We rent robot kits to schools and coding clubs, and the units come back scratched, dropped and full of floor dust.
We need a small tracked robot chassis, bare on top, to which we add our own deck, battery and controller.

1. Volume is 2,000 a year. Works cost is at most €40 complete, with tooling spread over the first two years.
2. Without its deck it fits a kit tray of 220 x 130 x 60 mm inside, and it weighs no more than 350 g.
3. It carries 0.5 kg, which includes deck, battery and controller. Our decks are flat, 80 mm wide and held by M3 screws. One drilled pattern must fit every unit, and must still fit after any adjustment.
4. It runs from our 7.2 V battery packs and reaches at least 0.35 m/s unloaded. Our lesson sheets assume a stall torque of 0.147 N m at each driving wheel.
5. Fully loaded, it drives forward and back, climbs a 10 degree ramp and turns on the spot, throughout a 40-minute lesson.
6. It crosses a 10 mm high door strip in either direction.
7. Our controllers work at 3.3 or 5 V and connect by jumper leads for 2.54 mm pins. They must be able to set each side's speed and direction, and to read each side's travel in steps of 1 mm or finer.
8. Pupils hold the tracks still and swap the battery leads. Neither may destroy the unit.
9. Between hires our technicians replace a track or a drive motor with ordinary hand tools, without soldering or gluing.
10. It is used indoors, on dry but dusty floors and tables.

The designer's answer:

## What the load and the lesson ask

I budget 240 g for the chassis; a heavier count of the pieces comes nearer 275 g. With 0.5 kg on top, the worst case is 0.775 kg, or 7.6 N, so 3.8 N on each track. At a friction coefficient of 0.8, a track grips with about 3 N.

The track's pitch line runs 16.6 mm from the drive axis, so the specified 0.147 N m pulls 147 / 16.6 = 8.9 N. A free track therefore slips before it stalls. A track held by a pupil does stall, and that sizes the drive parts and the circuit.

## Fitting two drives between two tracks

| Choice | Taken | Rejected, and why |
|---|---|---|
| Motor | Plastic 1:48 gear motor, 29 g, right-angle output | 25 mm steel-geared motor, about 90 g: the pair adds some 120 g and passes 350 g. Two of about 65 mm, end to end across the chassis, need 130 mm before any track |
| Motor position | Flat on the side, can forward | Upright: its shaft would reach 28.5 + 63.5 = 92 mm, against 60 |
| Frame | The two circuit boards, joined by three M5 rods | Separate side plates with boards on them: two more pieces and their fixings to pay for |
| End wheels | Both raised | On the floor: an 11 mm idler under a 3 mm track has a radius of 8.5 mm and meets a 10 mm strip on a vertical face |
| Road wheels | Three a side, 60.5 mm apart | A fourth at that step makes the chassis 260 mm long, against 220 |

The drive axis lies 28.5 mm above the floor and the idler 38.5 mm. The track rises at about 46 degrees in front and 25 degrees behind, and a 10 mm strip meets both slopes. Ground contact is 121 mm and the tracks' centres are 96.4 mm apart.

The 80 mm deck sets the middle. The boards stand 78 mm apart inside, and the tracks' inner edges are 82.4 mm apart, so the deck has 1.2 mm on each side. That gap matters because the deck lies only 1 mm above the tread, and a running track lifts.

## Boards that carry wheels

Each board is 1.6 mm FR4, 165 mm long and 38 mm high overall. It takes four axles, three rods and two motor screws. At stall the motor's twist alone puts 147 / 17.5 = 8.4 N on each screw, which is little for FR4. Nuts on both faces of each board set the spacing, so no spacer tubes are needed.

## Wheels without a wheel mould

Each road wheel and idler is two shielded 4 x 11 x 4 bearings on an M4 screw. The track runs on the outer rings, and its teeth pass through the 3.2 mm between them. Moulded wheels would need another tool and still need bearings. The shields keep coarse dust out.

A 2 mm washer holds the stack off the board. The track then clears the board by 0.6 mm, or 0.25 mm when its 2.5 mm teeth float fully inward. I tighten the axles to 0.8 N m, on the idlers beyond the drag of their lock nuts, for about 1 kN of clamp (0.8 / (0.2 x 0.004)).

## Track and sprocket

The track is 14 mm wide and 3 mm thick, with 82 links and a tooth on each. The hinge between links is 1.1 mm thick and 11.6 mm wide. At stall, with 4 N of tension, it sees (8.9 + 4) / 12.8 = 1.0 MPa, far below the 30 MPa or so that breaks TPU of 85 Shore A. Its life in bending round the idler is to be tested. It is moulded as a round ring, so that it has no bends of its own, about 1 % shorter than its fitted length. That should give some 4 N of tension, still to be measured.

The idler's axle slides 2 mm back and 3 mm forward, which takes up 8.6 mm of track. This replaces a spring tensioner.

The sprocket has 20 pockets between two plain rims. One acetal moulding holds the teeth, the inner rim and the hub. The outer rim is a flat disc, so it is laser-cut acrylic. As one piece, the sprocket would have its pockets shut in between the rims and need side slides in the mould.

## Drive torque

| Each drive axis | Needed | Available |
|---|---|---|
| Level, loaded | 0.018 N m, estimate | 0.04 N m lasting, estimate |
| 10 degree ramp | 0.018 + 7.6 x sin 10° / 2 x 0.0166 = 0.029 N m | 0.04 N m |
| Turning on the spot | 0.03 to 0.06 N m by the floor, estimate | 0.04 lasting, 0.139 peak after the drop in fuse and bridge |

The hub grips the shaft's flats over 6.7 mm. Peak pressure at stall is 3 x 147 / (2 x 1.97² x 6.7) = 8.5 MPa, low for acetal, which yields at some 60 MPa. The 0.06 mm press fit adds its own pressure, still to be worked out. On a flat floor a road wheel carries on average 7.6 / 6 = 1.3 N, shared by its two bearings.

## Counting travel

A vane on the sprocket would need more than 100 slots for 1 mm steps. Four blades on the motor's rear shaft give 4 x 48 = 192 pulses a sprocket turn, or 104.3 / 192 = 0.54 mm. A slotted interrupter on the board reads them.

## A deck that stays put

The front brackets sit under the idlers' nuts and move with them. A slot in each flange lets the deck screw stay where it is. The rear brackets stand on the motor screws. The pattern is 150 mm long, 62 mm wide in front and 24.4 mm behind.

## Pieces and processes

| Piece | Material | Process | What it asks |
|---|---|---|---|
| Boards | FR4 | Etched, routed, soldered | Flat outline |
| Deck and rear brackets | Stainless 304, 0.91 mm | Laser and one bend | 1 mm inside radius |
| Bearing spacer | Stainless 303 | Turned, ends faced | Square ends |
| Track | TPU | Injection moulded | Two core plugs that meet in mid-tooth; shallow tread |
| Toothed disc | Acetal | Injection moulded | 1 degree draft, cored web |
| Outer disc | Acrylic | Laser-cut | Flat |
| Encoder vane | Acetal | Injection moulded | Drafted hub |

Rods, screws, nuts, bearings, gear motors, connectors and circuit parts are bought.

## Circuit and leads

Each side has its own 5 A bridge, against 1.2 A at stall and 2.2 A for a moment in reversing. A resettable fuse holds 0.5 A and trips from 1 A, and a diode trips it when the leads are swapped. A nine-pin header of 2.54 mm pitch takes the jumper leads. Two leads run from each motor to a plug, tied to the middle rod so that a pull spares the motor's tags.

## Assembly and a track change

Solder the boards, then fit motors, rear brackets and axles to each. Add sprockets, join the sides on the rods and tie the leads. Last, fit each track with its idler back, draw the idler forward with 7 N and tighten it.

For a new track, the idler and the deck screw above it are loosened. For a motor, the track, sprocket and deck come off. Then the lead tie is cut, the plug pulled and two M3 lock nuts undone.

## Check against the brief

| Need | Verdict |
|---|---|
| €40 | Not costed; before release it needs quotes at 2,000 a year, with the tooling spread over 4,000 units. Served by boards as frame, the plastic gear motor, bearings as wheels and the laser-cut disc |
| Tray | Met: 199.8 mm long with the idler forward, 112.8 over the axle heads, 49 high |
| 350 g | Met on estimate, 240 to 275 g; to be weighed |
| 0.5 kg, 80 mm deck, one pattern | Met; 5 N at one bracket's deck screw gives at most 49 MPa, and 304 yields at about 205 MPa |
| 0.35 m/s | Met on estimate: 250 rpm x 104.3 mm = 0.43 m/s without drag, and even the loaded drag leaves 0.43 x (1 - 0.018 / 0.139) = 0.37 m/s; to be measured |
| 0.147 N m | Missed slightly: the motor gives it at 7.2 V, but fuse and bridge drop 0.4 V at stall, which leaves 0.147 x 6.8 / 7.2 = 0.139 N m until the fuse trips. Question to the buyer before release: can the lesson sheets use 0.139 N m? If not, the gear motor must give 0.147 x 7.2 / 6.8 = 0.156 N m at 7.2 V, at a higher price |
| 40-minute lesson | Driving and ramp met on estimate. Turning on the spot missed: fully loaded, 20 s in a minute at most. Before release the middle road wheels must be set lower than the front and rear ones, by trial, until a fully loaded chassis can turn for 40 minutes on the grippiest floor without tripping a fuse or overheating a motor. The chassis will then rock a little |
| 10 mm strip | To be tested: between road wheels the track can give until the boards, 4.5 mm up, rub on the strip. If the chassis sticks there, their lower edges must be cut higher between the axles |
| Controllers, 1 mm steps | Steps met, 0.54 mm, if the controller takes the direction from its own command. That the bridge's inputs switch at 3.3 V must be checked in its data sheet |
| Stall, swapped leads | To be tested, also at part speed, where a held motor may draw less than the fuse's 1 A; if it overheats, it needs a thermal cut-out |
| Repair by hand tools | Met, if spare motors are kept for each side, as their leads are soldered the other way round, with plug and vane fitted |
| Dust | Bearings shielded; gear motor and open optical sensor to be tested |
| Drops | Open: only 1.85 mm of FR4 lies under the lower axle holes, which a hard drop may crack. If loaded drop tests crack it, the boards must be thicker |

The model doesn't yet have the lower middle road wheels, nor the stronger gear motor that the buyer's answer may call for.

I accept these weak spots:
- The boards clear the floor by only 4.5 mm, and nothing is sprung.
- The sensor doesn't tell direction.
- The output shaft runs directly in the plastic gearbox, so the motor is a wearing part.
- There is no brake; gear drag stops the chassis, and sooner if the controller sets both inputs of a bridge high, which shorts its motor.

design.py (build123d, millimetres) builds the pieces and their assembly, and ends with product, the parts list, where each made piece names the folder of its shop programs. Its other words: bodies: what moves as one, the first standing still; joins: how the copies of a body hold; joints: a tree, each at 0 in the pose drawn; flexible: thin and springy; couples: gears, screws, belts and cables; rolls: how it runs on the floor; cables: drawn only; order: each copy with the way it comes from, and how far; show: about six seconds of the product at work; along: threaded on before the wire is fixed; carries: the load of its use; yearly: how many are made in a year; spec: the ratings, loads, sizes and flows of such a product; drives: what moves each axis; tools: tool points with their payload. Part 1 of 2:

FILE: design.py
"""1 tracked chassis: two circuit boards on three rods carry the gear motors, wheels and tracks."""

from functools import cache
from math import acos, atan2, cos, degrees, pi, radians, sin, tan

from build123d import *


# Layout: x forward from the sprocket axis, z up from the floor
GAP = 78  # between the boards
BOARD_T = 1.6
INSIDE = GAP / 2
OUTSIDE = INSIDE + BOARD_T
SPROCKET_Z = 28.5
SPROCKET_TURN = 67.5  # of the line through its two screws, up from the front
WHEEL_REAR, WHEEL_STEP = 20, 60.5
IDLER = (170, 38.5)
IDLER_BACK, IDLER_FORWARD = 2, 3  # along its slot, which takes up 8.6 mm of track in all
IDLER_TRAVEL = IDLER_BACK + IDLER_FORWARD
IDLER_SLOT = (IDLER[0] + (IDLER_FORWARD - IDLER_BACK) / 2, IDLER[1])
RODS = [(31.5, 13), (95, 20.5), (141.5, 20.5)]
ROD_D, ROD_L, ROD_CHAMFER = 5, 90, 0.6
DECK_Z = 49  # 1 above the tread; the user's deck is 80 wide at most, as a running track lifts, and a wider one brings its own 5 mm posts

# Road wheels and idlers: two 694ZZ bearings on an M4 screw
BEARING_BORE, BEARING_D, BEARING_W = 4, 11, 4
RING_INNER_D, RING_OUTER_D, RING_EDGE, SHIELD_SINK = 5.8, 9.4, 0.2, 0.3
AXLE_L, IDLER_AXLE_L, AXLE_HEAD_D, AXLE_HEAD_H = 20, 22, 7, 2.6  # JIS B 1111 pan head
WASHER_D, WASHER_BORE, WASHER_T = 8, 4.1, 2  # clear of the outer ring; it sets the whole track outboard of the board
SPACER_L = 3.2
SPACER_D, SPACER_BORE, SPACER_CHAMFER, LEAD_IN = 6, 4.1, 0.1, 0.3
TRACK_Y = OUTSIDE + WASHER_T + BEARING_W + SPACER_L / 2

# Track; heights count outward from the face that lies on the wheels
LINKS = 82
TRACK_STRETCH = 0.01  # as fitted, over its moulded length: 4 N of tension
TRACK_W, TRACK_T = 14, 3
BAND_W, BAND_T, NEUTRAL = 11.6, 1.8, 1.3  # the pitch line runs at NEUTRAL, through the hinges
REAR_BOW, FRONT_BOW = 90, 140  # radii of the sloping runs, which the track's stiffness arches
CREST_R, CREST_FROM = 30, 74  # the upper run rises off the idler at this angle
RIB_W = 0.6  # thinnest rib that fills
CROSS_RIB_L, CENTRE_RIB_TOP, CHEVRON_TOP = 12.4, 2.9, 2.7
CHEVRON_WIDE, CHEVRON_NARROW, CHEVRON_START = 5.1, 1.1, 0.25  # from the centre line; share of a link
PAD_L, PAD_T, PAD_W, PAD_LIFT = 4, 1.8, 1.6, 0.8
HINGE_R = 0.7  # groove between two links
TOOTH_ROOT, TOOTH_TIP, TOOTH_H, TOOTH_W = 2.2, 1, 2.2, 2.5
WHEEL_Z = TRACK_T + BEARING_D / 2
AXLES = [*((WHEEL_REAR + k * WHEEL_STEP, WHEEL_Z) for k in range(3)), IDLER]

# Sprocket: the track lies on the toothed disc's plain rim and on the outer disc, and its teeth drop in between
DISC_D, DISC_T, TOOTHED_T = 30.6, 2, 3.6
SPROCKET_TEETH = 20  # at the track's pitch of 5.2
POCKET_MOUTH, POCKET_FLOOR, POCKET_DEPTH, POCKET_R = 3.4, 2.6, 2.6, 0.4  # room for a tooth's tip to swing in and out
DISC_SCREWS, DISC_HOLE, HEAD_ROOM = 12, 2.4, 4.6
DISC_SCREW_L, SHAFT_SCREW_L, BOSS_D, BOSS_PILOT = 6.5, 6.5, 4.4, 1.7
SPROCKET_WALL, SPROCKET_HUB_D, SPROCKET_HUB_L, ROOT_R = 1.5, 9, 7, 0.5
SPIGOT_D, SPIGOT_H, SPIGOT_PLAY = 6.4, 1.6, 0.2  # centres the outer disc
SHAFT_PLAY, FLATS_GRIP = 0.05, 0.06  # the hub slips over the shaft's diameter and is tight on its flats

# Side board
BOARD_REAR, BOARD_TOP, BOARD_RIM, BOARD_R = 12, 40.8, 4, 1  # the rim stands round the axles
AXLE_HOLE, ROD_HOLE, MOTOR_HOLE, PEG_NOTCH = 4.3, 5.3, 3.2, 4.5  # for M4, M5, M3 and the gearbox's peg
WINDOW_L, WINDOW_H = 8, 6.5
PIN_PITCH, PIN_W, PIN_HOLE, LEAD_HOLE, PIN_TAIL = 2.54, 0.64, 1, 0.8, 1
SOLDER_D, SOLDER_H = 1.6, 1.5
HEADER_AT, HEADER_PINS = (119.5, 33.4), 9  # header of 2.54 mm pitch for jumper leads
DRIVER_AT, DRIVER_ROWS = (121, 26.3), 7.62  # DIP-8
DRIVER_L, DRIVER_W, DRIVER_H, DRIVER_LIFT, DRIVER_LEG_T = 9.3, 6.4, 3.3, 0.5, 0.25
DRIVER_LEG_W, DRIVER_SHOULDER, DRIVER_NOTCH = 0.46, 1.5, 1.5
HEADER_BAR, HEADER_OUT = 2.5, 6
SOCKET_AT, SOCKET_PITCH = (100.5, 33.2), 2.5  # JST XH
SOCKET_L, SOCKET_W, SOCKET_H, SOCKET_WALL, SOCKET_FLOOR = 7.4, 5.75, 7, 0.8, 2
PLUG_H, PLUG_KEY, PLUG_PLAY, CONTACT_W, WIRE_D = 7.8, 1, 0.1, 0.6, 1.2
TRIMMER_AT, TRIMMER_LEGS = (75.7, 31.8), 5
SENSOR_AT, SENSOR_LEGS = (62.5, 33.9), 10
SENSOR_L, SENSOR_W, SENSOR_H, SENSOR_GAP, SENSOR_FLOOR, BEAM_H, SENSOR_LEAD = 13, 6, 10.5, 5, 2.5, 8, 0.5

# Deck brackets: the front pair stands on the idler screws, the rear pair on the motor screws
BRACKET_T, BRACKET_R, FLANGE_L, FLANGE_R, DECK_HOLE_Y = 0.91, 1, 13, 3, 8
BRACKET_W = 13
REAR_BRACKET_W = 9
BRACKET_M4, BRACKET_M3 = 4.3, 3.4  # the deck takes M3 screws in the flanges

# TT gear motor 1:48, from its output axis and the face that lies on the board; depths count inward
BOX_REAR, BOX_FRONT, BOX_W, BOX_T, BOX_R, BOX_WALL = -11.3, 25.7, 22.5, 18.8, 5, 1.3
MOUNT_X, MOUNT_SPAN, MOUNT_HOLE = 20.5, 17.5, 3.1
PIN_X, PEG_D, PEG_H = 11, 4, 2
LUG_X, LUG_W, LUG_T, LUG_HOLE = -14.3, 5.4, 3, 3
NECK_END, NECK_D, NECK_T = 37, 22.4, 17.2
HOOK_X, HOOK_L, HOOK_W, HOOK_H = 32.5, 2.4, 3, 1.8
STRAP_W, STRAP_EYE, STRAP_T = 6, 13, 0.6
CASE_SCREW_X, CASE_SCREW_SPAN, CASE_SCREW_D, CASE_SCREW_L, CASE_HEAD_D, CASE_SINK = 21.5, 10.6, 1.8, 13, 3, 2
BOX_EDGE, COLLAR_H, GEAR_PIN_D, GEAR_PIN_L, SPINDLE_END = 0.4, 0.6, 2, 17.8, 18.2
SHAFT_D, SHAFT_FLATS, SHAFT_OUT, SPINDLE_D = 5.4, 3.7, 9, 3
SHAFT_PILOT, SHAFT_PILOT_L = 1.8, 7  # the TT shaft's blind hole for the wheel's screw
CAN_X, CAN_L, CAP_L, CAN_D, CAN_T, CAN_WALL = 24.5, 20, 5, 20, 15, 0.5  # 130 size
NOSE_D, NOSE_L, TAIL_D, TAIL_L = 6, 1.6, 9, 2  # the motor's bearing bosses
TAG_SPAN, TAG_H, TAG_W, TAG_T = 10, 2.5, 2, 0.4
ROTOR_D, ROTOR_FROM, ROTOR_TO, PINION_L = 2, 16.5, 63.5, 5
ARMATURE_D, ARMATURE_L, POLE_SLOT, WINDING_D, WINDING_L, AIR_GAP, MAGNET_L, MAGNET_W = 12.6, 9, 1.6, 9.6, 14, 0.4, 13, 11.6
MODULE, SHIFT, BACKLASH, PRESSURE = 0.5, 0.3, 0.06, 20
PINION_TEETH, CROWN_TEETH, SECOND_TEETH, THIRD_TEETH, OUTPUT_TEETH = 10, (28, 11), (33, 12), (32, 14), 30  # wheel, pinion
OUTPUT_DEPTHS, THIRD_DEPTHS, SECOND_DEPTHS, CROWN_DEPTHS = (1.5, 4.3), (1.5, 4.6, 6.1), (4.5, 8.2, 10), (6.3, 12.6, 13.8)
HUB_D, HUB_END, RUNNING_PLAY = 4.6, 17.3, 0.1
MID = BOX_T / 2
CAP_X = CAN_X + CAN_L
CAP_END = CAP_X + CAP_L
TAG_X = CAP_X + CAP_L / 2
MOUNTS = [(MOUNT_X, SPROCKET_Z + way * MOUNT_SPAN / 2) for way in (1, -1)]

# Encoder vane
VANE_D, VANE_T, VANE_BLADES, VANE_WEB_D = 13.4, 1.2, 4, 7.6
VANE_HUB_D, VANE_HUB_L, VANE_BORE, DRAFT = 5, 2.6, 2.3, 1
VANE_RIBS, VANE_GRIP = 3, 0.2  # crush ribs in the bore, and their interference on the 2 mm rotor shaft

# Cable tie 2.5 x 100: it holds a motor's two leads on top of the middle rod, so that a pull on the plug spares the solder tags
TIE_Y, TIE_W, TIE_T, TIE_HEAD = 14, 2.5, 1, (3.6, 5, 4.7)

# Across flats and height of ISO 4032 nuts; height of ISO 10511 nuts over their nylon insert
NUTS = {3: (5.5, 2.4), 4: (7, 3.2), 5: (8, 4.7)}
LOCK_NUTS = {3: 4, 4: 5}
MOTOR_SCREW_L = 28
ON_BASE = (Align.CENTER, Align.CENTER, Align.MIN)
HANGING = (Align.CENTER, Align.CENTER, Align.MAX)


def polar(radius, angle):
    return Vector(radius * cos(radians(angle)), radius * sin(radians(angle)))


def heading(v):
    return degrees(atan2(v.Y, v.X))


# ---------------------------------------------------------------- frame


def rows(at, dx, dz, nx, nz):
    """A grid of component leads about its middle."""
    return [(at[0] + (i - (nx - 1) / 2) * dx, at[1] + (j - (nz - 1) / 2) * dz) for j in range(nz) for i in range(nx)]


HEADER_LEADS = rows(HEADER_AT, PIN_PITCH, 0, HEADER_PINS, 1)
DRIVER_LEADS = rows(DRIVER_AT, PIN_PITCH, DRIVER_ROWS, 4, 2)
SOCKET_LEADS = rows(SOCKET_AT, SOCKET_PITCH, 0, 2, 1)
SENSOR_LEADS = rows(SENSOR_AT, SENSOR_LEGS, PIN_PITCH, 2, 2)
TRIMMER_LEADS = [*rows(TRIMMER_AT, TRIMMER_LEGS, TRIMMER_LEGS, 2, 2)[:2], (TRIMMER_AT[0], TRIMMER_AT[1] + TRIMMER_LEGS / 2)]
LEADS = [*HEADER_LEADS, *DRIVER_LEADS, *SOCKET_LEADS, *SENSOR_LEADS]  # the trimmer comes soldered with the board
BOARD_HOLES = {AXLE_HOLE: AXLES[:3], ROD_HOLE: RODS, MOTOR_HOLE: MOUNTS}


def board_outline():
    """The left board's routed edge, window and idler slot."""
    rear, front, bottom = Vector(AXLES[0]), Vector(AXLES[2]), WHEEL_Z - BOARD_RIM
    nose = polar(BOARD_RIM, heading(Vector(IDLER) - front) - 90)
    # The rear lower corner is cut back along the taut run from the sprocket to the rear wheel
    run = rear - Vector(0, SPROCKET_Z)
    tail = polar(BOARD_RIM, heading(run) - degrees(acos((DISC_D - BEARING_D) / 2 / run.length)))
    heel = (BOARD_REAR, (rear + tail).Y + ((rear + tail).X - BOARD_REAR) * tail.X / tail.Y)
    with BuildSketch() as outline:
        Polygon(heel, rear + tail, rear, (rear.X, bottom), (front.X, bottom), front, front + nose, Vector(IDLER) + nose, IDLER, (IDLER[0], BOARD_TOP), (BOARD_REAR, BOARD_TOP), align=None)
        with Locations(rear, front):
            Circle(BOARD_RIM)
        with Locations(IDLER_SLOT):
            SlotCenterToCenter(IDLER_TRAVEL, 2 * BOARD_RIM)
        fillet(outline.vertices().sort_by_distance(Vector(IDLER) + nose)[0], BOARD_R)
        fillet(outline.vertices().group_by(Axis.X)[0], BOARD_R)
        fillet(outline.vertices().filter_by_position(Axis.Y, BOARD_TOP - 0.01, BOARD_TOP + 0.01).sort_by(Axis.X)[-1], BOARD_R)
        with Locations((PIN_X, SPROCKET_Z)):
            Circle(PEG_NOTCH / 2, mode=Mode.SUBTRACT)  # takes the gearbox's peg
        with Locations((HOOK_X, SPROCKET_Z)):
            RectangleRounded(WINDOW_L, WINDOW_H, BOARD_R, mode=Mode.SUBTRACT)  # clears the hook of the motor strap
        with Locations(IDLER_SLOT):
            SlotCenterToCenter(IDLER_TRAVEL, AXLE_HOLE, mode=Mode.SUBTRACT)
    return outline.sketch


def make_left_board():
    with BuildPart() as board:
        extrude(board_outline(), amount=BOARD_T, dir=(0, 0, 1))
        for d, places in BOARD_HOLES.items():
            with Locations(*places):
                Hole(d / 2)
        with Locations(*HEADER_LEADS, *SOCKET_LEADS, *TRIMMER_LEADS):
            Hole(PIN_HOLE / 2)
        with Locations(*DRIVER_LEADS, *SENSOR_LEADS):
            Hole(LEAD_HOLE / 2)
    return board.part


def make_right_board():
    left = make_left_board()
    with BuildPart() as board:
        add(left)
        mirror(about=Plane.XZ, mode=Mode.REPLACE)
    return board.part


def bent_angle(width, hole, heights):
    """The corner's outside is the x axis; the flange runs along +y, and the leg hangs along -z, with a hole at each height and a round end."""
    drops = [DECK_Z - z for z in heights]
    leg = max(drops) + width / 2
    with BuildPart() as angle:
        with BuildSketch(Plane.YZ) as section:
            Polygon((0, 0), (0, -leg), (BRACKET_T, -leg), (BRACKET_T, -BRACKET_T), (FLANGE_L, -BRACKET_T), (FLANGE_L, 0), align=None)
            fillet(section.vertices().sort_by_distance((BRACKET_T, -BRACKET_T))[0], BRACKET_R)
            fillet(section.vertices().sort_by_distance((0, 0))[0], BRACKET_R + BRACKET_T)
        extrude(amount=width / 2, both=True)
        fillet(angle.edges().filter_by(Axis.Z).group_by(Axis.Y)[-1], FLANGE_R)
        with BuildSketch(Plane.XZ):
            with Locations((0, -max(drops))):
                Rectangle(2 * width, width, align=(Align.CENTER, Align.MAX))
                Circle(width / 2, mode=Mode.SUBTRACT)  # round end
            with Locations(*((0, -drop) for drop in drops)):
                Circle(hole / 2)
        extrude(amount=BRACKET_T, both=True, mode=Mode.SUBTRACT)
    return angle.part


def make_deck_bracket():
    """It travels with the idler."""
    angle = bent_angle(BRACKET_W, BRACKET_M4, [IDLER[1]])
    with BuildPart() as bracket:
        add(angle)
        with BuildSketch():
            with Locations((0, DECK_HOLE_Y)):
                SlotCenterToCenter(IDLER_TRAVEL, BRACKET_M3)
        extrude(amount=-BRACKET_T, mode=Mode.SUBTRACT)
    return bracket.part


def make_rear_bracket():
    """Both motor screws hold it, so it can't swivel, and they take its load to the board."""
    angle = bent_angle(REAR_BRACKET_W, BRACKET_M3, [z for x, z in MOUNTS])
    with BuildPart() as bracket:
        add(angle)
        with Locations((0, DECK_HOLE_Y)):
            Hole(BRACKET_M3 / 2)
    return bracket.part


def make_cross_rod():
    with BuildPart() as rod:
        Cylinder(ROD_D / 2, ROD_L, align=HANGING)
        chamfer(rod.edges().filter_by(GeomType.CIRCLE), ROD_CHAMFER)
    return rod.part


# ---------------------------------------------------------------- wheels and track


def make_bearing_inner():
    with BuildPart() as ring:
        Cylinder(RING_INNER_D / 2, BEARING_W, align=ON_BASE)
        Hole(BEARING_BORE / 2)
        chamfer(ring.edges().filter_by(GeomType.CIRCLE).group_by(SortBy.RADIUS)[0], RING_EDGE)
    return ring.part


def make_bearing_outer():
    """Outer ring with its two sunk shields."""
    with BuildPart() as ring:
        Cylinder(BEARING_D / 2, BEARING_W, align=ON_BASE)
        chamfer(ring.edges().filter_by(GeomType.CIRCLE), RING_EDGE)
        with Locations((0, 0, 0), (0, 0, BEARING_W)):
            Cylinder(RING_OUTER_D / 2, 2 * SHIELD_SINK, mode=Mode.SUBTRACT)
        Hole((RING_INNER_D + RUNNING_PLAY) / 2)
    return ring.part


def make_bearing_spacer():
    with BuildPart() as spacer:
        Cylinder(SPACER_D / 2, SPACER_L, align=ON_BASE)
        chamfer(spacer.edges().filter_by(GeomType.CIRCLE), SPACER_CHAMFER)
        Hole(SPACER_BORE / 2)
        chamfer(spacer.edges().filter_by(GeomType.CIRCLE).group_by(SortBy.RADIUS)[0], LEAD_IN)
    return spacer.part


def free_run(a, ra, b, rb, bow):
    """Angles at which an arc of radius bow leaves the wheel at a and meets the one at b."""
    span, near, far = (b - a).length, bow - ra, bow - rb
    centre = a + polar(near, heading(b - a) + degrees(acos((span**2 + near**2 - far**2) / (2 * span * near))))
    return heading(a - centre), heading(b - centre)


def track_line(height):
    """The closed line that runs anticlockwise, so far outside the track's inner face."""
    drive, rear, front, idler = Vector(0, SPROCKET_Z), Vector(AXLES[0]), Vector(AXLES[2]), Vector(IDLER)
    big, small = DISC_D / 2, BEARING_D / 2
    crest = idler - polar(CREST_R - small, CREST_FROM)
    off_drive, onto_rear = free_run(drive, big, rear, small, REAR_BOW)
    off_front, onto_idler = free_run(front, small, idler, small, FRONT_BOW)
    upper = heading(drive - crest) - degrees(acos((CREST_R - big) / (drive - crest).length))
    wraps = [(drive, big, upper, off_drive), (rear, small, onto_rear, -90), (front, small, -90, off_front), (idler, small, onto_idler, CREST_FROM), (crest, CREST_R, CREST_FROM, upper)]
    with BuildLine() as line:
        arcs = [CenterArc(centre, r + height, start, (end - start) % 360) for centre, r, start, end in wraps]
        Line(arcs[1] @ 1, arcs[2] @ 0)
        Line(arcs[4] @ 1, arcs[0] @ 0)
        for a, b, bow in ((arcs[0], arcs[1], REAR_BOW), (arcs[2], arcs[3], FRONT_BOW)):
            RadiusArc(a @ 1, b @ 0, -(bow + height))
    return line.wire()


PITCH_LINE = track_line(NEUTRAL)
RING_R = PITCH_LINE.length / (1 + TRACK_STRETCH) / (2 * pi) - NEUTRAL  # of the inner face, off the wheels


@cache
def link_frame(link):
    """The track's inner face at a link, which may be a fraction: x along the track, y inward. Link 0 lies in the first pocket below the sprocket's rearmost point."""
    pocket = 180 + (SPROCKET_TURN - 180) % (360 / SPROCKET_TEETH)
    start = PITCH_LINE.param_at_point(Vector(0, SPROCKET_Z) + polar(DISC_D / 2 + NEUTRAL, pocket))
    along = (start + link / LINKS) % 1
    return Plane(PITCH_LINE @ along, x_dir=PITCH_LINE % along, z_dir=(0, 0, 1)).location * Pos(0, NEUTRAL)


def chevron_frames(frame):
    """Place and length of each slanted rib; they point down the front slope."""
    for link in range(LINKS):
        for side in (1, -1):
            tip = (frame(link) * Pos(0, -CHEVRON_TOP, side * CHEVRON_NARROW)).position
            heel = (frame(link + 1 - CHEVRON_START) * Pos(0, -CHEVRON_TOP, side * CHEVRON_WIDE)).position
            yield Plane((tip + heel) / 2, x_dir=heel - tip, z_dir=(heel - tip).cross(Vector(0, 0, 1))).location, (heel - tip).length


def track_along(line, frame):
    """The loop in x and y, its width along z; line gives its outline at a height, and frame the place of a link."""
    links = [frame(k) for k in range(LINKS)]
    inner, band, ridge = (Face(line(h)) for h in (0, BAND_T, CENTRE_RIB_TOP))
    root = NEUTRAL  # ribs and teeth start inside the band
    with BuildPart() as link:
        with Locations((0, -root)):
            Box(RIB_W, TRACK_T - root, CROSS_RIB_L, align=(Align.CENTER, Align.MAX, Align.CENTER))
        with BuildSketch():
            Polygon((-TOOTH_ROOT / 2, -root), (TOOTH_ROOT / 2, -root), (TOOTH_ROOT / 2, 0), (TOOTH_TIP / 2, TOOTH_H), (-TOOTH_TIP / 2, TOOTH_H), (-TOOTH_ROOT / 2, 0), align=None)
        extrude(amount=TOOTH_W / 2, both=True)
        with BuildSketch(Plane.XY.offset(TRACK_W / 2 - PAD_W), Plane.XY.offset(-TRACK_W / 2)):
            with Locations((0, -PAD_LIFT - PAD_T / 2)):
                SlotOverall(PAD_L, PAD_T)
        extrude(amount=PAD_W)
    slanted = [place * Solid.make_box(length, RIB_W, CHEVRON_TOP - root, Plane((-length / 2, -RIB_W / 2, root - CHEVRON_TOP))) for place, length in chevron_frames(frame)]
    with BuildPart() as track:
        with BuildSketch():
            add(band)
            add(inner, mode=Mode.SUBTRACT)
            with Locations(*(frame(k + 0.5) for k in range(LINKS))):
                Circle(HINGE_R, mode=Mode.SUBTRACT)
        extrude(amount=BAND_W / 2, both=True)
        with BuildSketch():
            add(ridge)
            add(band, mode=Mode.SUBTRACT)
        extrude(amount=RIB_W / 2, both=True)
        add([place * solid for place in links for solid in link.solids()] + slanted)
    return track.part


def make_track():
    """On its wheels, as seen from the right."""
    return track_along(track_line, link_frame)


def ring_line(height):
    return Wire.make_circle(RING_R + height)


def ring_frame(link):
    return Rot(0, 0, 90 + link * 360 / LINKS) * Pos(0, -RING_R)


def free_track():
    """Off its wheels it is a round ring with no bends of its own; link 0 lies on the x axis."""
    return track_along(ring_line, ring_frame)


def make_outer_disc():
    with BuildPart() as disc:
        Cylinder(DISC_D / 2, DISC_T, align=ON_BASE)
        Hole((SPIGOT_D + SPIGOT_PLAY) / 2)
        with GridLocations(DISC_SCREWS, 0, 2, 1):
            Hole(DISC_HOLE / 2)
    return disc.part


def hanging_boss(d, length):
    """A moulded boss that tapers downward from d."""
    return Solid.make_cone(d / 2 - length * tan(radians(DRAFT)), d / 2, length, Plane.XY.offset(-length))


def make_toothed_disc():
    """The shaft's end bears on z = 0, in a blind hub; the web lies above it, and teeth and rim are cored out from below."""
    rim, floor, face = DISC_D / 2, DISC_D / 2 - POCKET_DEPTH, DISC_Y - SHAFT_END
    shoulder, lean = face - TOOTHED_T, tan(radians(DRAFT))
    depth, room = DISC_T - shoulder, floor - SPROCKET_WALL
    with BuildPart() as disc:
        with BuildSketch(Plane.XY.offset(shoulder)) as wheel:
            Circle(rim)
            with PolarLocations(0, SPROCKET_TEETH):
                Polygon((floor, -POCKET_FLOOR / 2), (rim, -POCKET_MOUTH / 2), (rim, POCKET_MOUTH / 2), (floor, POCKET_FLOOR / 2), align=None, mode=Mode.SUBTRACT)
            fillet(wheel.vertices(), POCKET_R)
        extrude(amount=TOOTHED_T)
        with Locations((0, 0, shoulder)):
            add(hanging_boss(DISC_D, DISC_T))  # plain rim, the outer disc's twin
        Cone(room, room - depth * lean, depth, align=HANGING, mode=Mode.SUBTRACT)
        add(hanging_boss(SPROCKET_HUB_D, SPROCKET_HUB_L))
        with GridLocations(DISC_SCREWS, 0, 2, 1):
            add(hanging_boss(BOSS_D, depth))
        fillet(disc.edges().filter_by_position(Axis.Z, -0.01, 0.01).filter_by(Plane.XY), ROOT_R)
        with GridLocations(DISC_SCREWS, 0, 2, 1):
            Hole(BOSS_PILOT / 2)
        with Locations((0, 0, face)):
            Cone(SPIGOT_D / 2, SPIGOT_D / 2 - SPIGOT_H * lean, SPIGOT_H, align=ON_BASE)
            Cylinder(HEAD_ROOM / 2, SPIGOT_H, align=ON_BASE, mode=Mode.SUBTRACT)  # the shaft screw's head lies sunk
        chamfer(disc.faces().sort_by(Axis.Z)[-1].outer_wire().edges(), LEAD_IN)
        with BuildSketch():
            Circle((SHAFT_D + SHAFT_PLAY) / 2)
            Rectangle(SHAFT_FLATS - FLATS_GRIP, 2 * SHAFT_D, mode=Mode.INTERSECT)  # the TT shaft's 5.4 x 3.7
        extrude(amount=-SPROCKET_HUB_L, mode=Mode.SUBTRACT)
        chamfer(disc.faces().sort_by(Axis.Z)[0].inner_wires()[0].edges(), LEAD_IN)
        Hole(DISC_HOLE / 2)
    return disc.part


# ---------------------------------------------------------------- gear motor, a bought unit


def along_motor(x):
    """The plane across the motor at x; its first axis runs over the can's round sides."""
    return Plane((x, 0, -MID), x_dir=(0, 1, 0), z_dir=(1, 0, 0))


def flatted(d, t):
    with BuildSketch() as section:
        Circle(d / 2)
        Rectangle(2 * d, t, mode=Mode.INTERSECT)
    return section.sketch


def involute(teeth, shift):
    """A spur wheel's outline with a tooth on its x axis."""
    pitch, alpha = MODULE * teeth / 2, radians(PRESSURE)
    base, root, tip = pitch * cos(alpha), pitch - MODULE * (1.25 - shift), pitch + MODULE * (1 + shift)
    thick = MODULE * (pi / 2 + 2 * shift * tan(alpha)) - BACKLASH

    def half(r):
        roll = acos(min(base / r, 1))
        return degrees(thick / (2 * pitch) + tan(alpha) - alpha - tan(roll) + roll)

    low = max(base, root + 0.01)
    with BuildSketch() as tooth:
        with BuildLine():
            flanks = [ThreePointArc(*(polar(r, way * half(r)) for r in (low, (low + tip) / 2, tip))) for way in (1, -1)]
            Line(flanks[0] @ 1, flanks[1] @ 1)
            Polyline(flanks[0] @ 0, (root / 2, 0), flanks[1] @ 0)
        make_face()
    with BuildSketch() as wheel:
        Circle(root)
        with PolarLocations(0, teeth):
            add(tooth.sketch)
    return wheel.sketch


@cache
def gearbox_shell():
    """Both halves of the housing as one."""
    neck, seat = along_motor(BOX_FRONT) * flatted(NECK_D, NECK_T), along_motor(CAN_X) * flatted(CAN_D, CAN_T)
    bulkhead, room = CAN_X - NOSE_L, BOX_W - 2 * BOX_WALL
    with BuildPart() as shell:
        with BuildSketch() as plan:
            with Locations((BOX_REAR, 0)):
                Rectangle(BOX_FRONT - BOX_REAR, BOX_W, align=(Align.MIN, Align.CENTER))
            fillet(plan.vertices().group_by(Axis.X)[0], BOX_R)
        extrude(amount=-BOX_T)
        chamfer(shell.edges().group_by(Axis.Z)[0] + shell.edges().group_by(Axis.Z)[-1], BOX_EDGE)
        extrude(neck, amount=NECK_END - BOX_FRONT)
        with Locations((HOOK_X, 0, -MID)):
            Box(HOOK_L, HOOK_W, NECK_T + 2 * HOOK_H)  # hooks for the strap
        with BuildSketch(Plane.XY.offset(-MID)):
            with Locations((LUG_X + LUG_W / 2, 0)):
                SlotOverall(2 * LUG_W, LUG_W)
            with Locations((LUG_X, 0)):
                Circle(LUG_HOLE / 2, mode=Mode.SUBTRACT)
        extrude(amount=LUG_T / 2, both=True)
        with Locations((PIN_X, 0)):
            Cylinder(PEG_D / 2, PEG_H, align=ON_BASE)
        Cylinder(SHAFT_D / 2 + BOX_WALL, COLLAR_H, align=ON_BASE)  # collar round the shaft
        with BuildSketch(Plane.XY.offset(-BOX_WALL)) as gears:
            with Locations((BOX_REAR + BOX_WALL, 0)):
                Rectangle(MOUNT_X - 1 - BOX_REAR - BOX_WALL, room, align=(Align.MIN, Align.CENTER))
            fillet(gears.vertices().group_by(Axis.X)[0], BOX_R - BOX_WALL)
            Rectangle(bulkhead, NOSE_D + 0.8, align=(Align.MIN, Align.CENTER))  # room for the pinion
            with Locations((MOUNT_X, MOUNT_SPAN / 2), (MOUNT_X, -MOUNT_SPAN / 2)):
                Circle(MOUNT_HOLE / 2 + BOX_WALL, mode=Mode.SUBTRACT)
        extrude(amount=2 * BOX_WALL - BOX_T, mode=Mode.SUBTRACT)
        extrude(seat, amount=NECK_END - CAN_X, mode=Mode.SUBTRACT)
        with Locations(along_motor(bulkhead)):
            Cylinder(NOSE_D / 2, NOSE_L, align=ON_BASE, mode=Mode.SUBTRACT)
        with Locations((MOUNT_X, MOUNT_SPAN / 2), (MOUNT_X, -MOUNT_SPAN / 2)):
            Hole(MOUNT_HOLE / 2)
        Cylinder((SHAFT_D + RUNNING_PLAY) / 2, 4 * BOX_WALL, mode=Mode.SUBTRACT)
        with Locations((0, 0, -MID)):
            Cylinder((SPINDLE_D + RUNNING_PLAY) / 2, 2 * (SPINDLE_END + 2 * RUNNING_PLAY - MID), mode=Mode.SUBTRACT)
        with Locations((PIN_X, 0, -MID)):
            Cylinder(GEAR_PIN_D / 2, GEAR_PIN_L, mode=Mode.SUBTRACT)
        with Locations(*((CASE_SCREW_X, way * CASE_SCREW_SPAN / 2, -BOX_T) for way in (1, -1))):
            Cylinder(CASE_HEAD_D / 2 + RUNNING_PLAY, CASE_SINK, align=ON_BASE, mode=Mode.SUBTRACT)  # the case screws' heads lie sunk
            Cylinder(CASE_SCREW_D / 2, CASE_SINK + CASE_SCREW_L + 1, align=ON_BASE, mode=Mode.SUBTRACT)
    return shell.part


def gearbox_half(keep):
    shell = gearbox_shell()
    with BuildPart() as half:
        add(shell)
        split(bisect_by=Plane.XY.offset(-MID), keep=keep)
    return half.part


def make_gearbox_outer_half():
    return gearbox_half(Keep.TOP)


def make_gearbox_inner_half():
    return gearbox_half(Keep.BOTTOM)


def make_gear_pin():
    with BuildPart() as pin:
        with Locations((PIN_X, 0, -MID)):
            Cylinder(GEAR_PIN_D / 2, GEAR_PIN_L)
    return pin.part


def make_output_gear():
    """Last wheel, flatted shaft, and the spindle that the second gear idles on."""
    (top, bottom), wheel = OUTPUT_DEPTHS, involute(OUTPUT_TEETH, -SHIFT)
    with BuildPart() as gear:
        extrude(Pos(0, 0, -bottom) * wheel, amount=bottom - top, dir=(0, 0, 1))
        with Locations((0, 0, -top)):
            Cylinder(SHAFT_D / 2, top + SHAFT_OUT, align=ON_BASE)
            Cylinder(SPINDLE_D / 2, SPINDLE_END - top, align=HANGING)
        chamfer(gear.edges().group_by(Axis.Z)[-1], LEAD_IN)
        with Locations(*((way * (SHAFT_FLATS + SHAFT_D) / 2, 0, 1) for way in (1, -1))):
            Box(SHAFT_D, SHAFT_D, SHAFT_OUT, align=ON_BASE, mode=Mode.SUBTRACT)
        with Locations((0, 0, SHAFT_OUT)):
            Hole(SHAFT_PILOT / 2, SHAFT_PILOT_L)
    return gear.part


def compound_gear(teeth, depths, axle, hub):
    (top, step, bottom), wheel, pinion = depths, involute(teeth[0], -SHIFT), involute(teeth[1], SHIFT)
    with BuildPart() as gear:
        extrude(Pos(0, 0, -step) * pinion, amount=step - top, dir=(0, 0, 1))
        extrude(Pos(0, 0, -bottom) * wheel, amount=bottom - step, dir=(0, 0, 1))
        if hub:
            with Locations((0, 0, -bottom)):
                Cylinder(HUB_D / 2, HUB_END - bottom, align=HANGING)
        Hole((axle + RUNNING_PLAY) / 2)
    return gear.part


def make_third_gear():
    return compound_gear(THIRD_TEETH, THIRD_DEPTHS, GEAR_PIN_D, hub=False)


def make_second_gear():
    return compound_gear(SECOND_TEETH, SECOND_DEPTHS, SPINDLE_D, hub=True)


def make_crown_gear():
    (top, step, bottom), pinion = CROWN_DEPTHS, involute(CROWN_TEETH[1], SHIFT)
    pitch, level = MODULE * CROWN_TEETH[0] / 2, MID + MODULE * PINION_TEETH / 2
    crest, face = level - 0.8 * MODULE, 2 * MODULE
    flank = [(MODULE * pi / 4 - 2 * BACKLASH + (depth - level) * tan(radians(PRESSURE)), -depth) for depth in (step, crest)]
    with BuildPart() as gear:
        extrude(Pos(0, 0, -step) * pinion, amount=step - top, dir=(0, 0, 1))
        with Locations((0, 0, -step)):
            Cylinder(pitch + face, bottom - step, align=HANGING)
            Cylinder(HUB_D / 2, HUB_END - step, align=HANGING)
        with BuildSketch(*(Plane.YZ.rotated((0, 0, k * 360 / CROWN_TEETH[0])).offset(pitch - face / 4) for k in range(CROWN_TEETH[0]))):
            Polygon(*flank, *((-y, z) for y, z in flank[::-1]), align=None)
        extrude(amount=face)
        Hole((GEAR_PIN_D + RUNNING_PLAY) / 2)
    return gear.part


def make_motor_pinion():
    """Along z from the end of the rotor shaft."""
    outline = involute(PINION_TEETH, 0)
    with BuildPart() as pinion:
        extrude(outline, amount=PINION_L, dir=(0, 0, 1))
        Hole(ROTOR_D / 2)
    return pinion.part


def make_motor_can():
    """Drawn steel can with its front bush and two ferrite magnets."""
    outside = along_motor(CAN_X) * flatted(CAN_D, CAN_T)
    inside = along_motor(CAN_X + CAN_WALL) * flatted(CAN_D - 2 * CAN_WALL, CAN_T - 2 * CAN_WALL)
    with BuildPart() as can:
        extrude(outside, amount=CAN_L)
        extrude(inside, amount=CAN_L, mode=Mode.SUBTRACT)
        with BuildSketch(along_motor(CAN_X + (CAN_L - MAGNET_L) / 2)):
            Circle(CAN_D / 2 - CAN_WALL)
            Circle(ARMATURE_D / 2 + AIR_GAP, mode=Mode.SUBTRACT)
            Rectangle(CAN_D, MAGNET_W, mode=Mode.INTERSECT)
        extrude(amount=MAGNET_L)
        with Locations(along_motor(CAN_X)):
            Cylinder(NOSE_D / 2, NOSE_L, align=HANGING)
            Cylinder((ROTOR_D + RUNNING_PLAY) / 2, 4 * NOSE_L, mode=Mode.SUBTRACT)
    return can.part


def make_motor_cap():
    """Nylon end cap with the rear bush, two brushes and their solder tags."""
    outside = along_motor(CAP_X) * flatted(CAN_D, CAN_T)
    inside = along_motor(CAP_X) * flatted(CAN_D - 2 * BOX_WALL, CAN_T - 2 * BOX_WALL)
    with BuildPart() as cap:
        extrude(outside, amount=CAP_L)
        extrude(inside, amount=CAP_L - BOX_WALL, mode=Mode.SUBTRACT)
        with Locations(along_motor(CAP_END)):
            Cylinder(TAIL_D / 2, TAIL_L, align=ON_BASE)
            Cylinder((ROTOR_D + RUNNING_PLAY) / 2, 4 * TAIL_L, mode=Mode.SUBTRACT)
        for way in (1, -1):
            with Locations((TAG_X - 1, way * (ROTOR_D + 0.2), -MID + 2)):
                Box(1.5, 0.3, CAN_T / 2 + 1.5, align=HANGING)  # brush
            with Locations((TAG_X, way * TAG_SPAN / 2, -MID - CAN_T / 2)):
                Box(TAG_T, TAG_W, TAG_H, align=HANGING)  # solder tag
    return cap.part


def make_motor_rotor():
    """Along z from the pinion's end: shaft, three wound poles, commutator, and the long tail for the vane."""
    start = CAN_X - ROTOR_FROM
    with BuildPart() as rotor:
        Cylinder(ROTOR_D / 2, ROTOR_TO - ROTOR_FROM, align=ON_BASE)
        chamfer(rotor.edges().group_by(Axis.Z)[-1], LEAD_IN)
        with BuildSketch(Plane.XY.offset(start + (CAN_L - ARMATURE_L) / 2)):
            Circle(ARMATURE_D / 2)
            with PolarLocations(ARMATURE_D / 2, 3):
                Rectangle(ARMATURE_D / 2, POLE_SLOT, mode=Mode.SUBTRACT)
        extrude(amount=ARMATURE_L)
        with Locations((0, 0, start + CAN_L / 2)):
            Cylinder(WINDING_D / 2, WINDING_L)
        with Locations((0, 0, start + CAN_WALL + RUNNING_PLAY)):
            Cylinder(ROTOR_D, CAN_L + CAP_L - BOX_WALL - CAN_WALL - 2 * RUNNING_PLAY, align=ON_BASE)  # thrust collar and commutator
    return rotor.part


def make_motor_strap():
    start = HOOK_X - HOOK_L / 2 - 2
    with BuildPart() as strap:
        with BuildSketch(Plane.XZ) as bow:
            with Locations((start, -MID)):
                Rectangle(CAP_END + STRAP_T - start, NECK_T + 2 * STRAP_T, align=(Align.MIN, Align.CENTER))
                Rectangle(CAP_END - start, NECK_T, align=(Align.MIN, Align.CENTER), mode=Mode.SUBTRACT)
            fillet(bow.vertices().group_by(Axis.X)[-1], 1 + STRAP_T)
            fillet(bow.vertices().filter_by_position(Axis.X, CAP_END - 0.01, CAP_END + 0.01), 1)
        extrude(amount=STRAP_W / 2, both=True)
        with Locations(along_motor(CAP_END)):
            Cylinder(STRAP_EYE / 2, STRAP_T, align=ON_BASE)
            Cylinder(TAIL_D / 2 + 0.1, 4 * STRAP_T, mode=Mode.SUBTRACT)
        with Locations((HOOK_X, 0, -MID)):
            Box(HOOK_L, HOOK_W + 0.2, 2 * BOX_T, mode=Mode.SUBTRACT)  # eyes over the hooks
    return strap.part


def make_encoder_vane():
    """Blades on z = 0, flush with the end of the shaft; the hub, towards the motor, turns within the interrupter's slot too."""
    with BuildPart() as vane:
        with BuildSketch():
            Circle(VANE_D / 2)
            with PolarLocations(0, VANE_BLADES, 180 / VANE_BLADES):
                Polygon((0, 0), polar(VANE_D, -90 / VANE_BLADES), polar(VANE_D, 90 / VANE_BLADES), align=None, mode=Mode.SUBTRACT)
            Circle(VANE_WEB_D / 2)
        extrude(amount=VANE_T)
        with Locations((0, 0, VANE_T)):
            Cone(VANE_HUB_D / 2, VANE_HUB_D / 2 - (VANE_HUB_L - VANE_T) * tan(radians(DRAFT)), VANE_HUB_L - VANE_T, align=ON_BASE)
        with BuildSketch():
            Circle(VANE_BORE / 2)
            with PolarLocations(VANE_BORE / 2, VANE_RIBS):
                Circle((VANE_BORE - ROTOR_D + VANE_GRIP) / 2, mode=Mode.SUBTRACT)
        extrude(amount=VANE_HUB_L, mode=Mode.SUBTRACT)
        with Locations((0, 0, VANE_HUB_L)):
            CounterSinkHole(ROTOR_D / 2 - VANE_GRIP, VANE_BORE / 2 + LEAD_IN / 2, counter_sink_angle=90)
    return vane.part


# ---------------------------------------------------------------- through-hole parts, standing on the board's inner face

LEAD_L = BOARD_T + PIN_TAIL


def make_solder_joint():
    """The bright bead over a clipped lead, on the board's outer face."""
    with BuildPart() as bead:
        Cylinder(SOLDER_D / 2, SOLDER_H, align=ON_BASE)
        fillet(bead.edges().sort_by(Axis.Z)[-1], 0.45 * SOLDER_D)
        Cylinder(PIN_HOLE / 2, PIN_TAIL, align=ON_BASE, mode=Mode.SUBTRACT)
    return bead.part


def make_header_pins():
    with BuildPart() as pins:
        with Locations((0, 0, -LEAD_L)), GridLocations(PIN_PITCH, 0, HEADER_PINS, 1):
            Box(PIN_W, PIN_W, LEAD_L + HEADER_BAR + HEADER_OUT, align=ON_BASE)
    return pins.part


def make_header_bar():
    with BuildPart() as bar:
        with BuildSketch():
            Rectangle(HEADER_PINS * PIN_PITCH, PIN_PITCH)
            with GridLocations(PIN_PITCH, PIN_PITCH, HEADER_PINS + 1, 2):
                Rectangle(PIN_W, PIN_W, rotation=45, mode=Mode.SUBTRACT)  # where the strip snaps
            with GridLocations(PIN_PITCH, 0, HEADER_PINS, 1):
                Rectangle(PIN_W, PIN_W, mode=Mode.SUBTRACT)
        extrude(amount=HEADER_BAR)
    return bar.part


def make_jumper_cap():
    with BuildPart() as cap:
        with BuildSketch():
            RectangleRounded(2 * PIN_PITCH - PLUG_PLAY, PIN_PITCH - PLUG_PLAY, 0.3)
            with GridLocations(PIN_PITCH, 0, 2, 1):
                Rectangle(CONTACT_W, CONTACT_W, mode=Mode.SUBTRACT)  # its contacts grip the pins
        extrude(amount=HEADER_OUT)
    return cap.part


def make_motor_driver():
    """DIP-8 package; its notch marks the end of pin 1."""
    top, waist = DRIVER_LIFT + DRIVER_H, DRIVER_LIFT + DRIVER_H / 2
    with BuildPart() as driver:
        with Locations((0, 0, DRIVER_LIFT)):
            Box(DRIVER_L, DRIVER_W, DRIVER_H, align=ON_BASE)
        chamfer(driver.edges().group_by(Axis.Z)[-1], LEAD_IN)
        with Locations((DRIVER_L / 2, 0, top)):
            Cylinder(DRIVER_NOTCH / 2, 2 * DRIVER_LIFT, mode=Mode.SUBTRACT)
        with Locations((0, 0, waist)), GridLocations(PIN_PITCH, 0, 4, 1):
            Box(DRIVER_SHOULDER, DRIVER_ROWS + DRIVER_LEG_T, DRIVER_LEG_T, align=ON_BASE)
        with GridLocations(PIN_PITCH, DRIVER_ROWS, 4, 2):
            Box(DRIVER_SHOULDER, DRIVER_LEG_T, waist, align=ON_BASE)
            Box(DRIVER_LEG_W, DRIVER_LEG_T, LEAD_L, align=HANGING)
    return driver.part


def make_photo_interrupter():
    """Infrared LED and phototransistor face each other across the slot."""
    with BuildPart() as sensor:
        Box(SENSOR_L, SENSOR_W, SENSOR_H, align=ON_BASE)
        with Locations((0, 0, SENSOR_FLOOR)):
            Box(SENSOR_GAP, SENSOR_W, SENSOR_H, align=ON_BASE, mode=Mode.SUBTRACT)
        chamfer(sensor.edges().filter_by(Axis.Y).group_by(Axis.Z)[-1], 0.5)
        with Locations((0, 0, BEAM_H)):
            Box(SENSOR_GAP + 1, 0.5, 2, mode=Mode.SUBTRACT)  # the beam's two slits
        with GridLocations(SENSOR_LEGS, PIN_PITCH, 2, 2):
            Box(SENSOR_LEAD, SENSOR_LEAD, LEAD_L, align=HANGING)
    return sensor.part


def make_motor_socket():
    with BuildPart() as socket:
        Box(SOCKET_L, SOCKET_W, SOCKET_H, align=ON_BASE)
        with Locations((0, 0, SOCKET_FLOOR)):
            Box(SOCKET_L - 2 * SOCKET_WALL, SOCKET_W - 2 * SOCKET_WALL, SOCKET_H, align=ON_BASE, mode=Mode.SUBTRACT)
        with Locations((0, SOCKET_W / 2, SOCKET_FLOOR)), GridLocations(1.5 * SOCKET_PITCH, 0, 2, 1):
            Box(PLUG_KEY + 2 * PLUG_PLAY, 3 * SOCKET_WALL, SOCKET_H, align=ON_BASE, mode=Mode.SUBTRACT)  # keyways
        with Locations((0, 0, -LEAD_L)), GridLocations(SOCKET_PITCH, 0, 2, 1):
            Box(PIN_W, PIN_W, LEAD_L + SOCKET_H - 1, align=ON_BASE)
    return socket.part


def make_motor_plug():
    """Stands on the socket's floor."""
    with BuildPart() as plug:
        with BuildSketch():
            Rectangle(SOCKET_L - 2 * SOCKET_WALL - PLUG_PLAY, SOCKET_W - 2 * SOCKET_WALL - PLUG_PLAY)
            with Locations((0, SOCKET_W / 2 - SOCKET_WALL)), GridLocations(1.5 * SOCKET_PITCH, 0, 2, 1):
                Rectangle(PLUG_KEY, 2 * SOCKET_WALL)  # keys
            with GridLocations(SOCKET_PITCH, 0, 2, 1):
                Rectangle(CONTACT_W, CONTACT_W, mode=Mode.SUBTRACT)  # its contacts grip the pins
        extrude(amount=PLUG_H)
        chamfer(plug.faces().sort_by(Axis.Z)[0].outer_wire().edges(), LEAD_IN)
        with Locations((0, 0, PLUG_H)), GridLocations(SOCKET_PITCH, 0, 2, 1):
            Hole(WIRE_D / 2 + 0.1, 2)
    return plug.part


# ---------------------------------------------------------------- fasteners


def pan_screw(d, length, head_d, head_h):
    """The head bears on z = 0."""
    with BuildPart() as screw:
        with BuildSketch(Plane.XZ):
            with BuildLine():
                crown, rim = (0.25 * head_d, head_h), (head_d / 2, 0.4 * head_h)
                Polyline(crown, (0, head_h), (0, -length), (0.38 * d, -length), (d / 2, 0.12 * d - length), (d / 2, 0), (head_d / 2, 0), rim)
                TangentArc(rim, crown, tangent=(0, 1))
            make_face()
        revolve(axis=Axis.Z)
        with BuildSketch(Plane.XZ, Plane.YZ):
            Polygon((-0.3 * head_d, head_h + 0.1), (-0.08 * head_d, 0.2 * head_h), (0.08 * head_d, 0.2 * head_h), (0.3 * head_d, head_h + 0.1), align=None)
        extrude(amount=0.12 * d, both=True, mode=Mode.SUBTRACT)  # cross recess
    return screw.part


def make_axle_screw():
    return pan_screw(BEARING_BORE, AXLE_L, AXLE_HEAD_D, AXLE_HEAD_H)


def make_idler_screw():
    return pan_screw(BEARING_BORE, IDLER_AXLE_L, AXLE_HEAD_D, AXLE_HEAD_H)


def make_motor_screw():
    return pan_screw(3, MOTOR_SCREW_L, 5.6, 2.4)


def make_sprocket_screw():
    return pan_screw(2.2, DISC_SCREW_L, 4.2, 1.8)


def make_shaft_screw():
    return pan_screw(2.2, SHAFT_SCREW_L, 4.2, 1.8)


def make_gearbox_screw():
    return pan_screw(CASE_SCREW_D, CASE_SCREW_L, CASE_HEAD_D, 1.3)


def hex_nut(d, locking=False):
    flats, height = NUTS[d]
    with BuildPart() as nut:
        Cylinder(flats / 2 / cos(pi / 6) + 0.01, height, align=ON_BASE)
        chamfer(nut.edges().filter_by(GeomType.CIRCLE), 0.08 * flats)
        with BuildSketch():
            RegularPolygon(flats / 2, 6, major_radius=False)
        extrude(amount=height, mode=Mode.INTERSECT)
        if locking:
            with Locations((0, 0, height)):
                Cone(0.475 * flats, 0.4 * flats, LOCK_NUTS[d] - height, align=ON_BASE)  # collar round the insert
        Hole(d / 2)
    return nut.part


def make_rod_nut():
    return hex_nut(5)


def make_axle_nut():
    return hex_nut(4)


def make_idler_nut():
    return hex_nut(4, locking=True)


def make_motor_nut():
    return hex_nut(3, locking=True)


def make_axle_washer():
    with BuildPart() as ring:
        Cylinder(WASHER_D / 2, WASHER_T, align=ON_BASE)
        Hole(WASHER_BORE / 2)
    return ring.part


def make_cable_tie():
    """Closed round the rod, which is the z axis, and the leads on its +y side; the tail is cut flush."""
    with BuildPart() as tie:
        with BuildSketch():
            with Locations((0, WIRE_D / 2)):
                SlotCenterToCenter(WIRE_D, ROD_D + 2 * TIE_T, rotation=90)
                SlotCenterToCenter(WIRE_D, ROD_D, rotation=90, mode=Mode.SUBTRACT)
        extrude(amount=TIE_W / 2, both=True)
        with Locations((ROD_D / 2 + TIE_T / 2, 0)):
            Box(*TIE_HEAD, align=(Align.MIN, Align.CENTER, Align.CENTER))
    return tie.part


# ---------------------------------------------------------------- places

SIDES = {"right": -1, "left": 1}
WAYS = list(SIDES.values())


def outward(way, at, y):
    """At (x, z) on that side, y from the middle plane, with z pointing out."""
    return Plane((at[0], way * y, at[1]), x_dir=(1, 0, 0), z_dir=(0, way, 0)).location


def inward(way, at, y):
    return outward(way, at, y) * Rot(180, 0, 0)


def motor(way):
    return outward(way, (0, SPROCKET_Z), INSIDE)


def sprocket(way, y):
    return outward(way, (0, SPROCKET_Z), y) * Rot(0, 0, -way * SPROCKET_TURN)


def train(way):
    """Angles at which the third gear, the second gear, the crown gear and the rotor mesh with the output as it stands."""
    third = 180 + 180 / THIRD_TEETH[1] + way * SPROCKET_TURN * OUTPUT_TEETH / THIRD_TEETH[1]
    second = 180 / SECOND_TEETH[1] - (third - 180) * THIRD_TEETH[0] / SECOND_TEETH[1]
    crown = 180 + 180 / CROWN_TEETH[1] - second * SECOND_TEETH[0] / CROWN_TEETH[1]
    return {"third": third, "second": second, "crown": crown, "rotor": crown * CROWN_TEETH[0] / PINION_TEETH}


def rotor(way, x):
    return motor(way) * along_motor(x).location * Rot(0, 0, train(way)["rotor"])

BEARING_YS = (OUTSIDE + WASHER_T, TRACK_Y + SPACER_L / 2)
SHAFT_END = INSIDE + SHAFT_OUT  # the toothed disc's web is screwed against it
DISC_Y = TRACK_Y + TOOTHED_T / 2
SPROCKET_FACE = DISC_Y + DISC_T
BOX_INSIDE = INSIDE - BOX_T
JUMPER_AT = (HEADER_LEADS[0][0] + PIN_PITCH / 2, HEADER_AT[1])

if __name__ == "__main__":
    bracket, rod, track, spacer, vane = make_deck_bracket(), make_cross_rod(), make_track(), make_bearing_spacer(), make_encoder_vane()
    inner_ring, outer_ring, washer = make_bearing_inner(), make_bearing_outer(), make_axle_washer()
    toothed_disc, outer_disc = make_toothed_disc(), make_outer_disc()
    outer_half, inner_half, gear_pin, strap = make_gearbox_outer_half(), make_gearbox_inner_half(), make_gear_pin(), make_motor_strap()
    output_gear, third_gear, second_gear, crown_gear = make_output_gear(), make_third_gear(), make_second_gear(), make_crown_gear()
    can, cap, armature, pinion = make_motor_can(), make_motor_cap(), make_motor_rotor(), make_motor_pinion()
    axle_screw, motor_screw, sprocket_screw, shaft_screw, gearbox_screw = make_axle_screw(), make_motor_screw(), make_sprocket_screw(), make_shaft_screw(), make_gearbox_screw()
    rod_nut, axle_nut, motor_nut, idler_nut = make_rod_nut(), make_axle_nut(), make_motor_nut(), make_idler_nut()
    header_bar, header_pins, jumper, sensor, socket, plug = make_header_bar(), make_header_pins(), make_jumper_cap(), make_photo_interrupter(), make_motor_socket(), make_motor_plug()
    rear_bracket, idler_screw, bridge, bead, tie = make_rear_bracket(), make_idler_screw(), make_motor_driver(), make_solder_joint(), make_cable_tie()
    assembly = Compound(children=[
        inward(-1, (0, 0), OUTSIDE) * make_right_board(),  # Right board-1
        inward(1, (0, 0), OUTSIDE) * make_left_board(),  # Left board-1
        *[outward(-1, at, ROD_L / 2) * rod for at in RODS],  # Cross rod
        *[inward(way, at, INSIDE) * rod_nut for way in WAYS for at in RODS],  # Rod nut
        *[outward(way, at, OUTSIDE) * Rot(0, 0, 90) * rod_nut for way in WAYS for at in RODS],  # Rod nut
        *[Pos(IDLER[0], way * INSIDE, DECK_Z) * Rot(0, 0, 90 + 90 * way) * bracket for way in WAYS],  # Deck bracket
        *[Pos(MOUNT_X, way * BOX_INSIDE, DECK_Z) * Rot(0, 0, 90 + 90 * way) * rear_bracket for way in WAYS],  # Rear bracket
        *[outward(way, at, BEARING_YS[1] + BEARING_W) * Rot(0, 0, 45) * axle_screw for way in WAYS for at in AXLES[:3]],  # Axle screw
        *[outward(way, IDLER, BEARING_YS[1] + BEARING_W) * Rot(0, 0, 45) * idler_screw for way in WAYS],  # Idler screw
        *[outward(way, at, y) * inner_ring for way in WAYS for at in AXLES for y in BEARING_YS],  # Bearing inner ring
        *[outward(way, at, y) * outer_ring for way in WAYS for at in AXLES for y in BEARING_YS],  # Bearing outer ring
        *[outward(way, at, TRACK_Y - SPACER_L / 2) * spacer for way in WAYS for at in AXLES],  # Bearing spacer
        *[outward(way, at, OUTSIDE) * washer for way in WAYS for at in AXLES],  # Axle washer
        *[inward(way, at, INSIDE) * axle_nut for way in WAYS for at in AXLES[:3]],  # Axle nut
        *[inward(way, IDLER, INSIDE - BRACKET_T) * idler_nut for way in WAYS],  # Idler nut
        *[outward(-1, (0, 0), -way * TRACK_Y) * track for way in WAYS],  # Track
        *[sprocket(way, SHAFT_END) * toothed_disc for way in WAYS],  # Sprocket toothed disc
        *[sprocket(way, DISC_Y) * outer_disc for way in WAYS],  # Sprocket outer disc
        *[sprocket(way, SPROCKET_FACE) * Pos(k * DISC_SCREWS / 2, 0) * sprocket_screw for way in WAYS for k in (1, -1)],  # Sprocket screw
        *[sprocket(way, DISC_Y) * shaft_screw for way in WAYS],  # Shaft screw
        *[motor(way) * outer_half for way in WAYS],  # Gearbox outer half
        *[motor(way) * inner_half for way in WAYS],  # Gearbox inner half
        *[motor(way) * Pos(CASE_SCREW_X, k * CASE_SCREW_SPAN / 2, CASE_SINK - BOX_T) * Rot(180, 0, 0) * gearbox_screw for way in WAYS for k in (1, -1)],  # Gearbox screw
        *[motor(way) * gear_pin for way in WAYS],  # Gear pin
        *[sprocket(way, INSIDE) * output_gear for way in WAYS],  # Output gear
        *[motor(way) * Pos(PIN_X, 0) * Rot(0, 0, train(way)["third"]) * third_gear for way in WAYS],  # Third gear
        *[motor(way) * Rot(0, 0, train(way)["second"]) * second_gear for way in WAYS],  # Second gear
        *[motor(way) * Pos(PIN_X, 0) * Rot(0, 0, train(way)["crown"]) * crown_gear for way in WAYS],  # Crown gear
        *[rotor(way, ROTOR_FROM) * pinion for way in WAYS],  # Motor pinion
        *[rotor(way, ROTOR_FROM) * armature for way in WAYS],  # Motor rotor
        *[motor(way) * can for way in WAYS],  # Motor can
        *[motor(way) * cap for way in WAYS],  # Motor end cap
        *[motor(way) * strap for way in WAYS],  # Motor strap
        *[rotor(way, ROTOR_TO) * Rot(180, 0, 0) * vane for way in WAYS],  # Encoder vane
        *[outward(way, at, OUTSIDE) * motor_screw for way in WAYS for at in MOUNTS],  # Motor screw
        *[inward(way, at, BOX_INSIDE - BRACKET_T) * motor_nut for way in WAYS for at in MOUNTS],  # Motor nut
        *[inward(way, HEADER_AT, INSIDE) * header_bar for way in WAYS],  # Header bar
        *[inward(way, HEADER_AT, INSIDE) * header_pins for way in WAYS],  # Header pins
        *[inward(way, JUMPER_AT, INSIDE - HEADER_BAR) * jumper for way in WAYS],  # Jumper cap
        *[inward(way, DRIVER_AT, INSIDE) * bridge for way in WAYS],  # Motor driver
        *[inward(way, SENSOR_AT, INSIDE) * sensor for way in WAYS],  # Photo interrupter
        *[inward(way, SOCKET_AT, INSIDE) * Rot(0, 0, 90 - 90 * way) * socket for way in WAYS],  # Motor socket
        *[inward(way, SOCKET_AT, INSIDE - SOCKET_FLOOR) * Rot(0, 0, 90 - 90 * way) * plug for way in WAYS],  # Motor plug
        *[outward(way, at, OUTSIDE) * bead for way in WAYS for at in LEADS],  # Solder joint
        *[outward(-1, RODS[1], -way * TIE_Y) * tie for way in WAYS],  # Cable tie
    ])


def named(piece, *numbers):
    return [f"{piece}-{n}" for n in numbers]


GEAR_MOTOR = "TT gear motor with 1:48 gearbox, 3-8 V, 250 rpm and 250 mA at 7.2 V, long rear shaft"
STALL_TORQUE = 0.147  # N m at 7.2 V
BEARING = "ball bearing 694ZZ 4 x 11 x 4"
HEADER = "pin header 1x9, 2.54 mm pitch, straight"
YELLOW_ZINC = "#b5a45c steel"
STATIONS = ("rear wheel", "middle wheel", "front wheel", "idler")
MOTOR_PARTS = ("Gearbox outer half", "Gearbox inner half", "Gear pin", "Output gear", "Third gear", "Second gear", "Crown gear", "Motor pinion", "Motor rotor", "Motor can", "Motor end cap", "Motor strap")
bodies, joints, couples, joins, drives, cables, modules = {"frame": ["Right board-1"]}, [], [], [], [], [], []
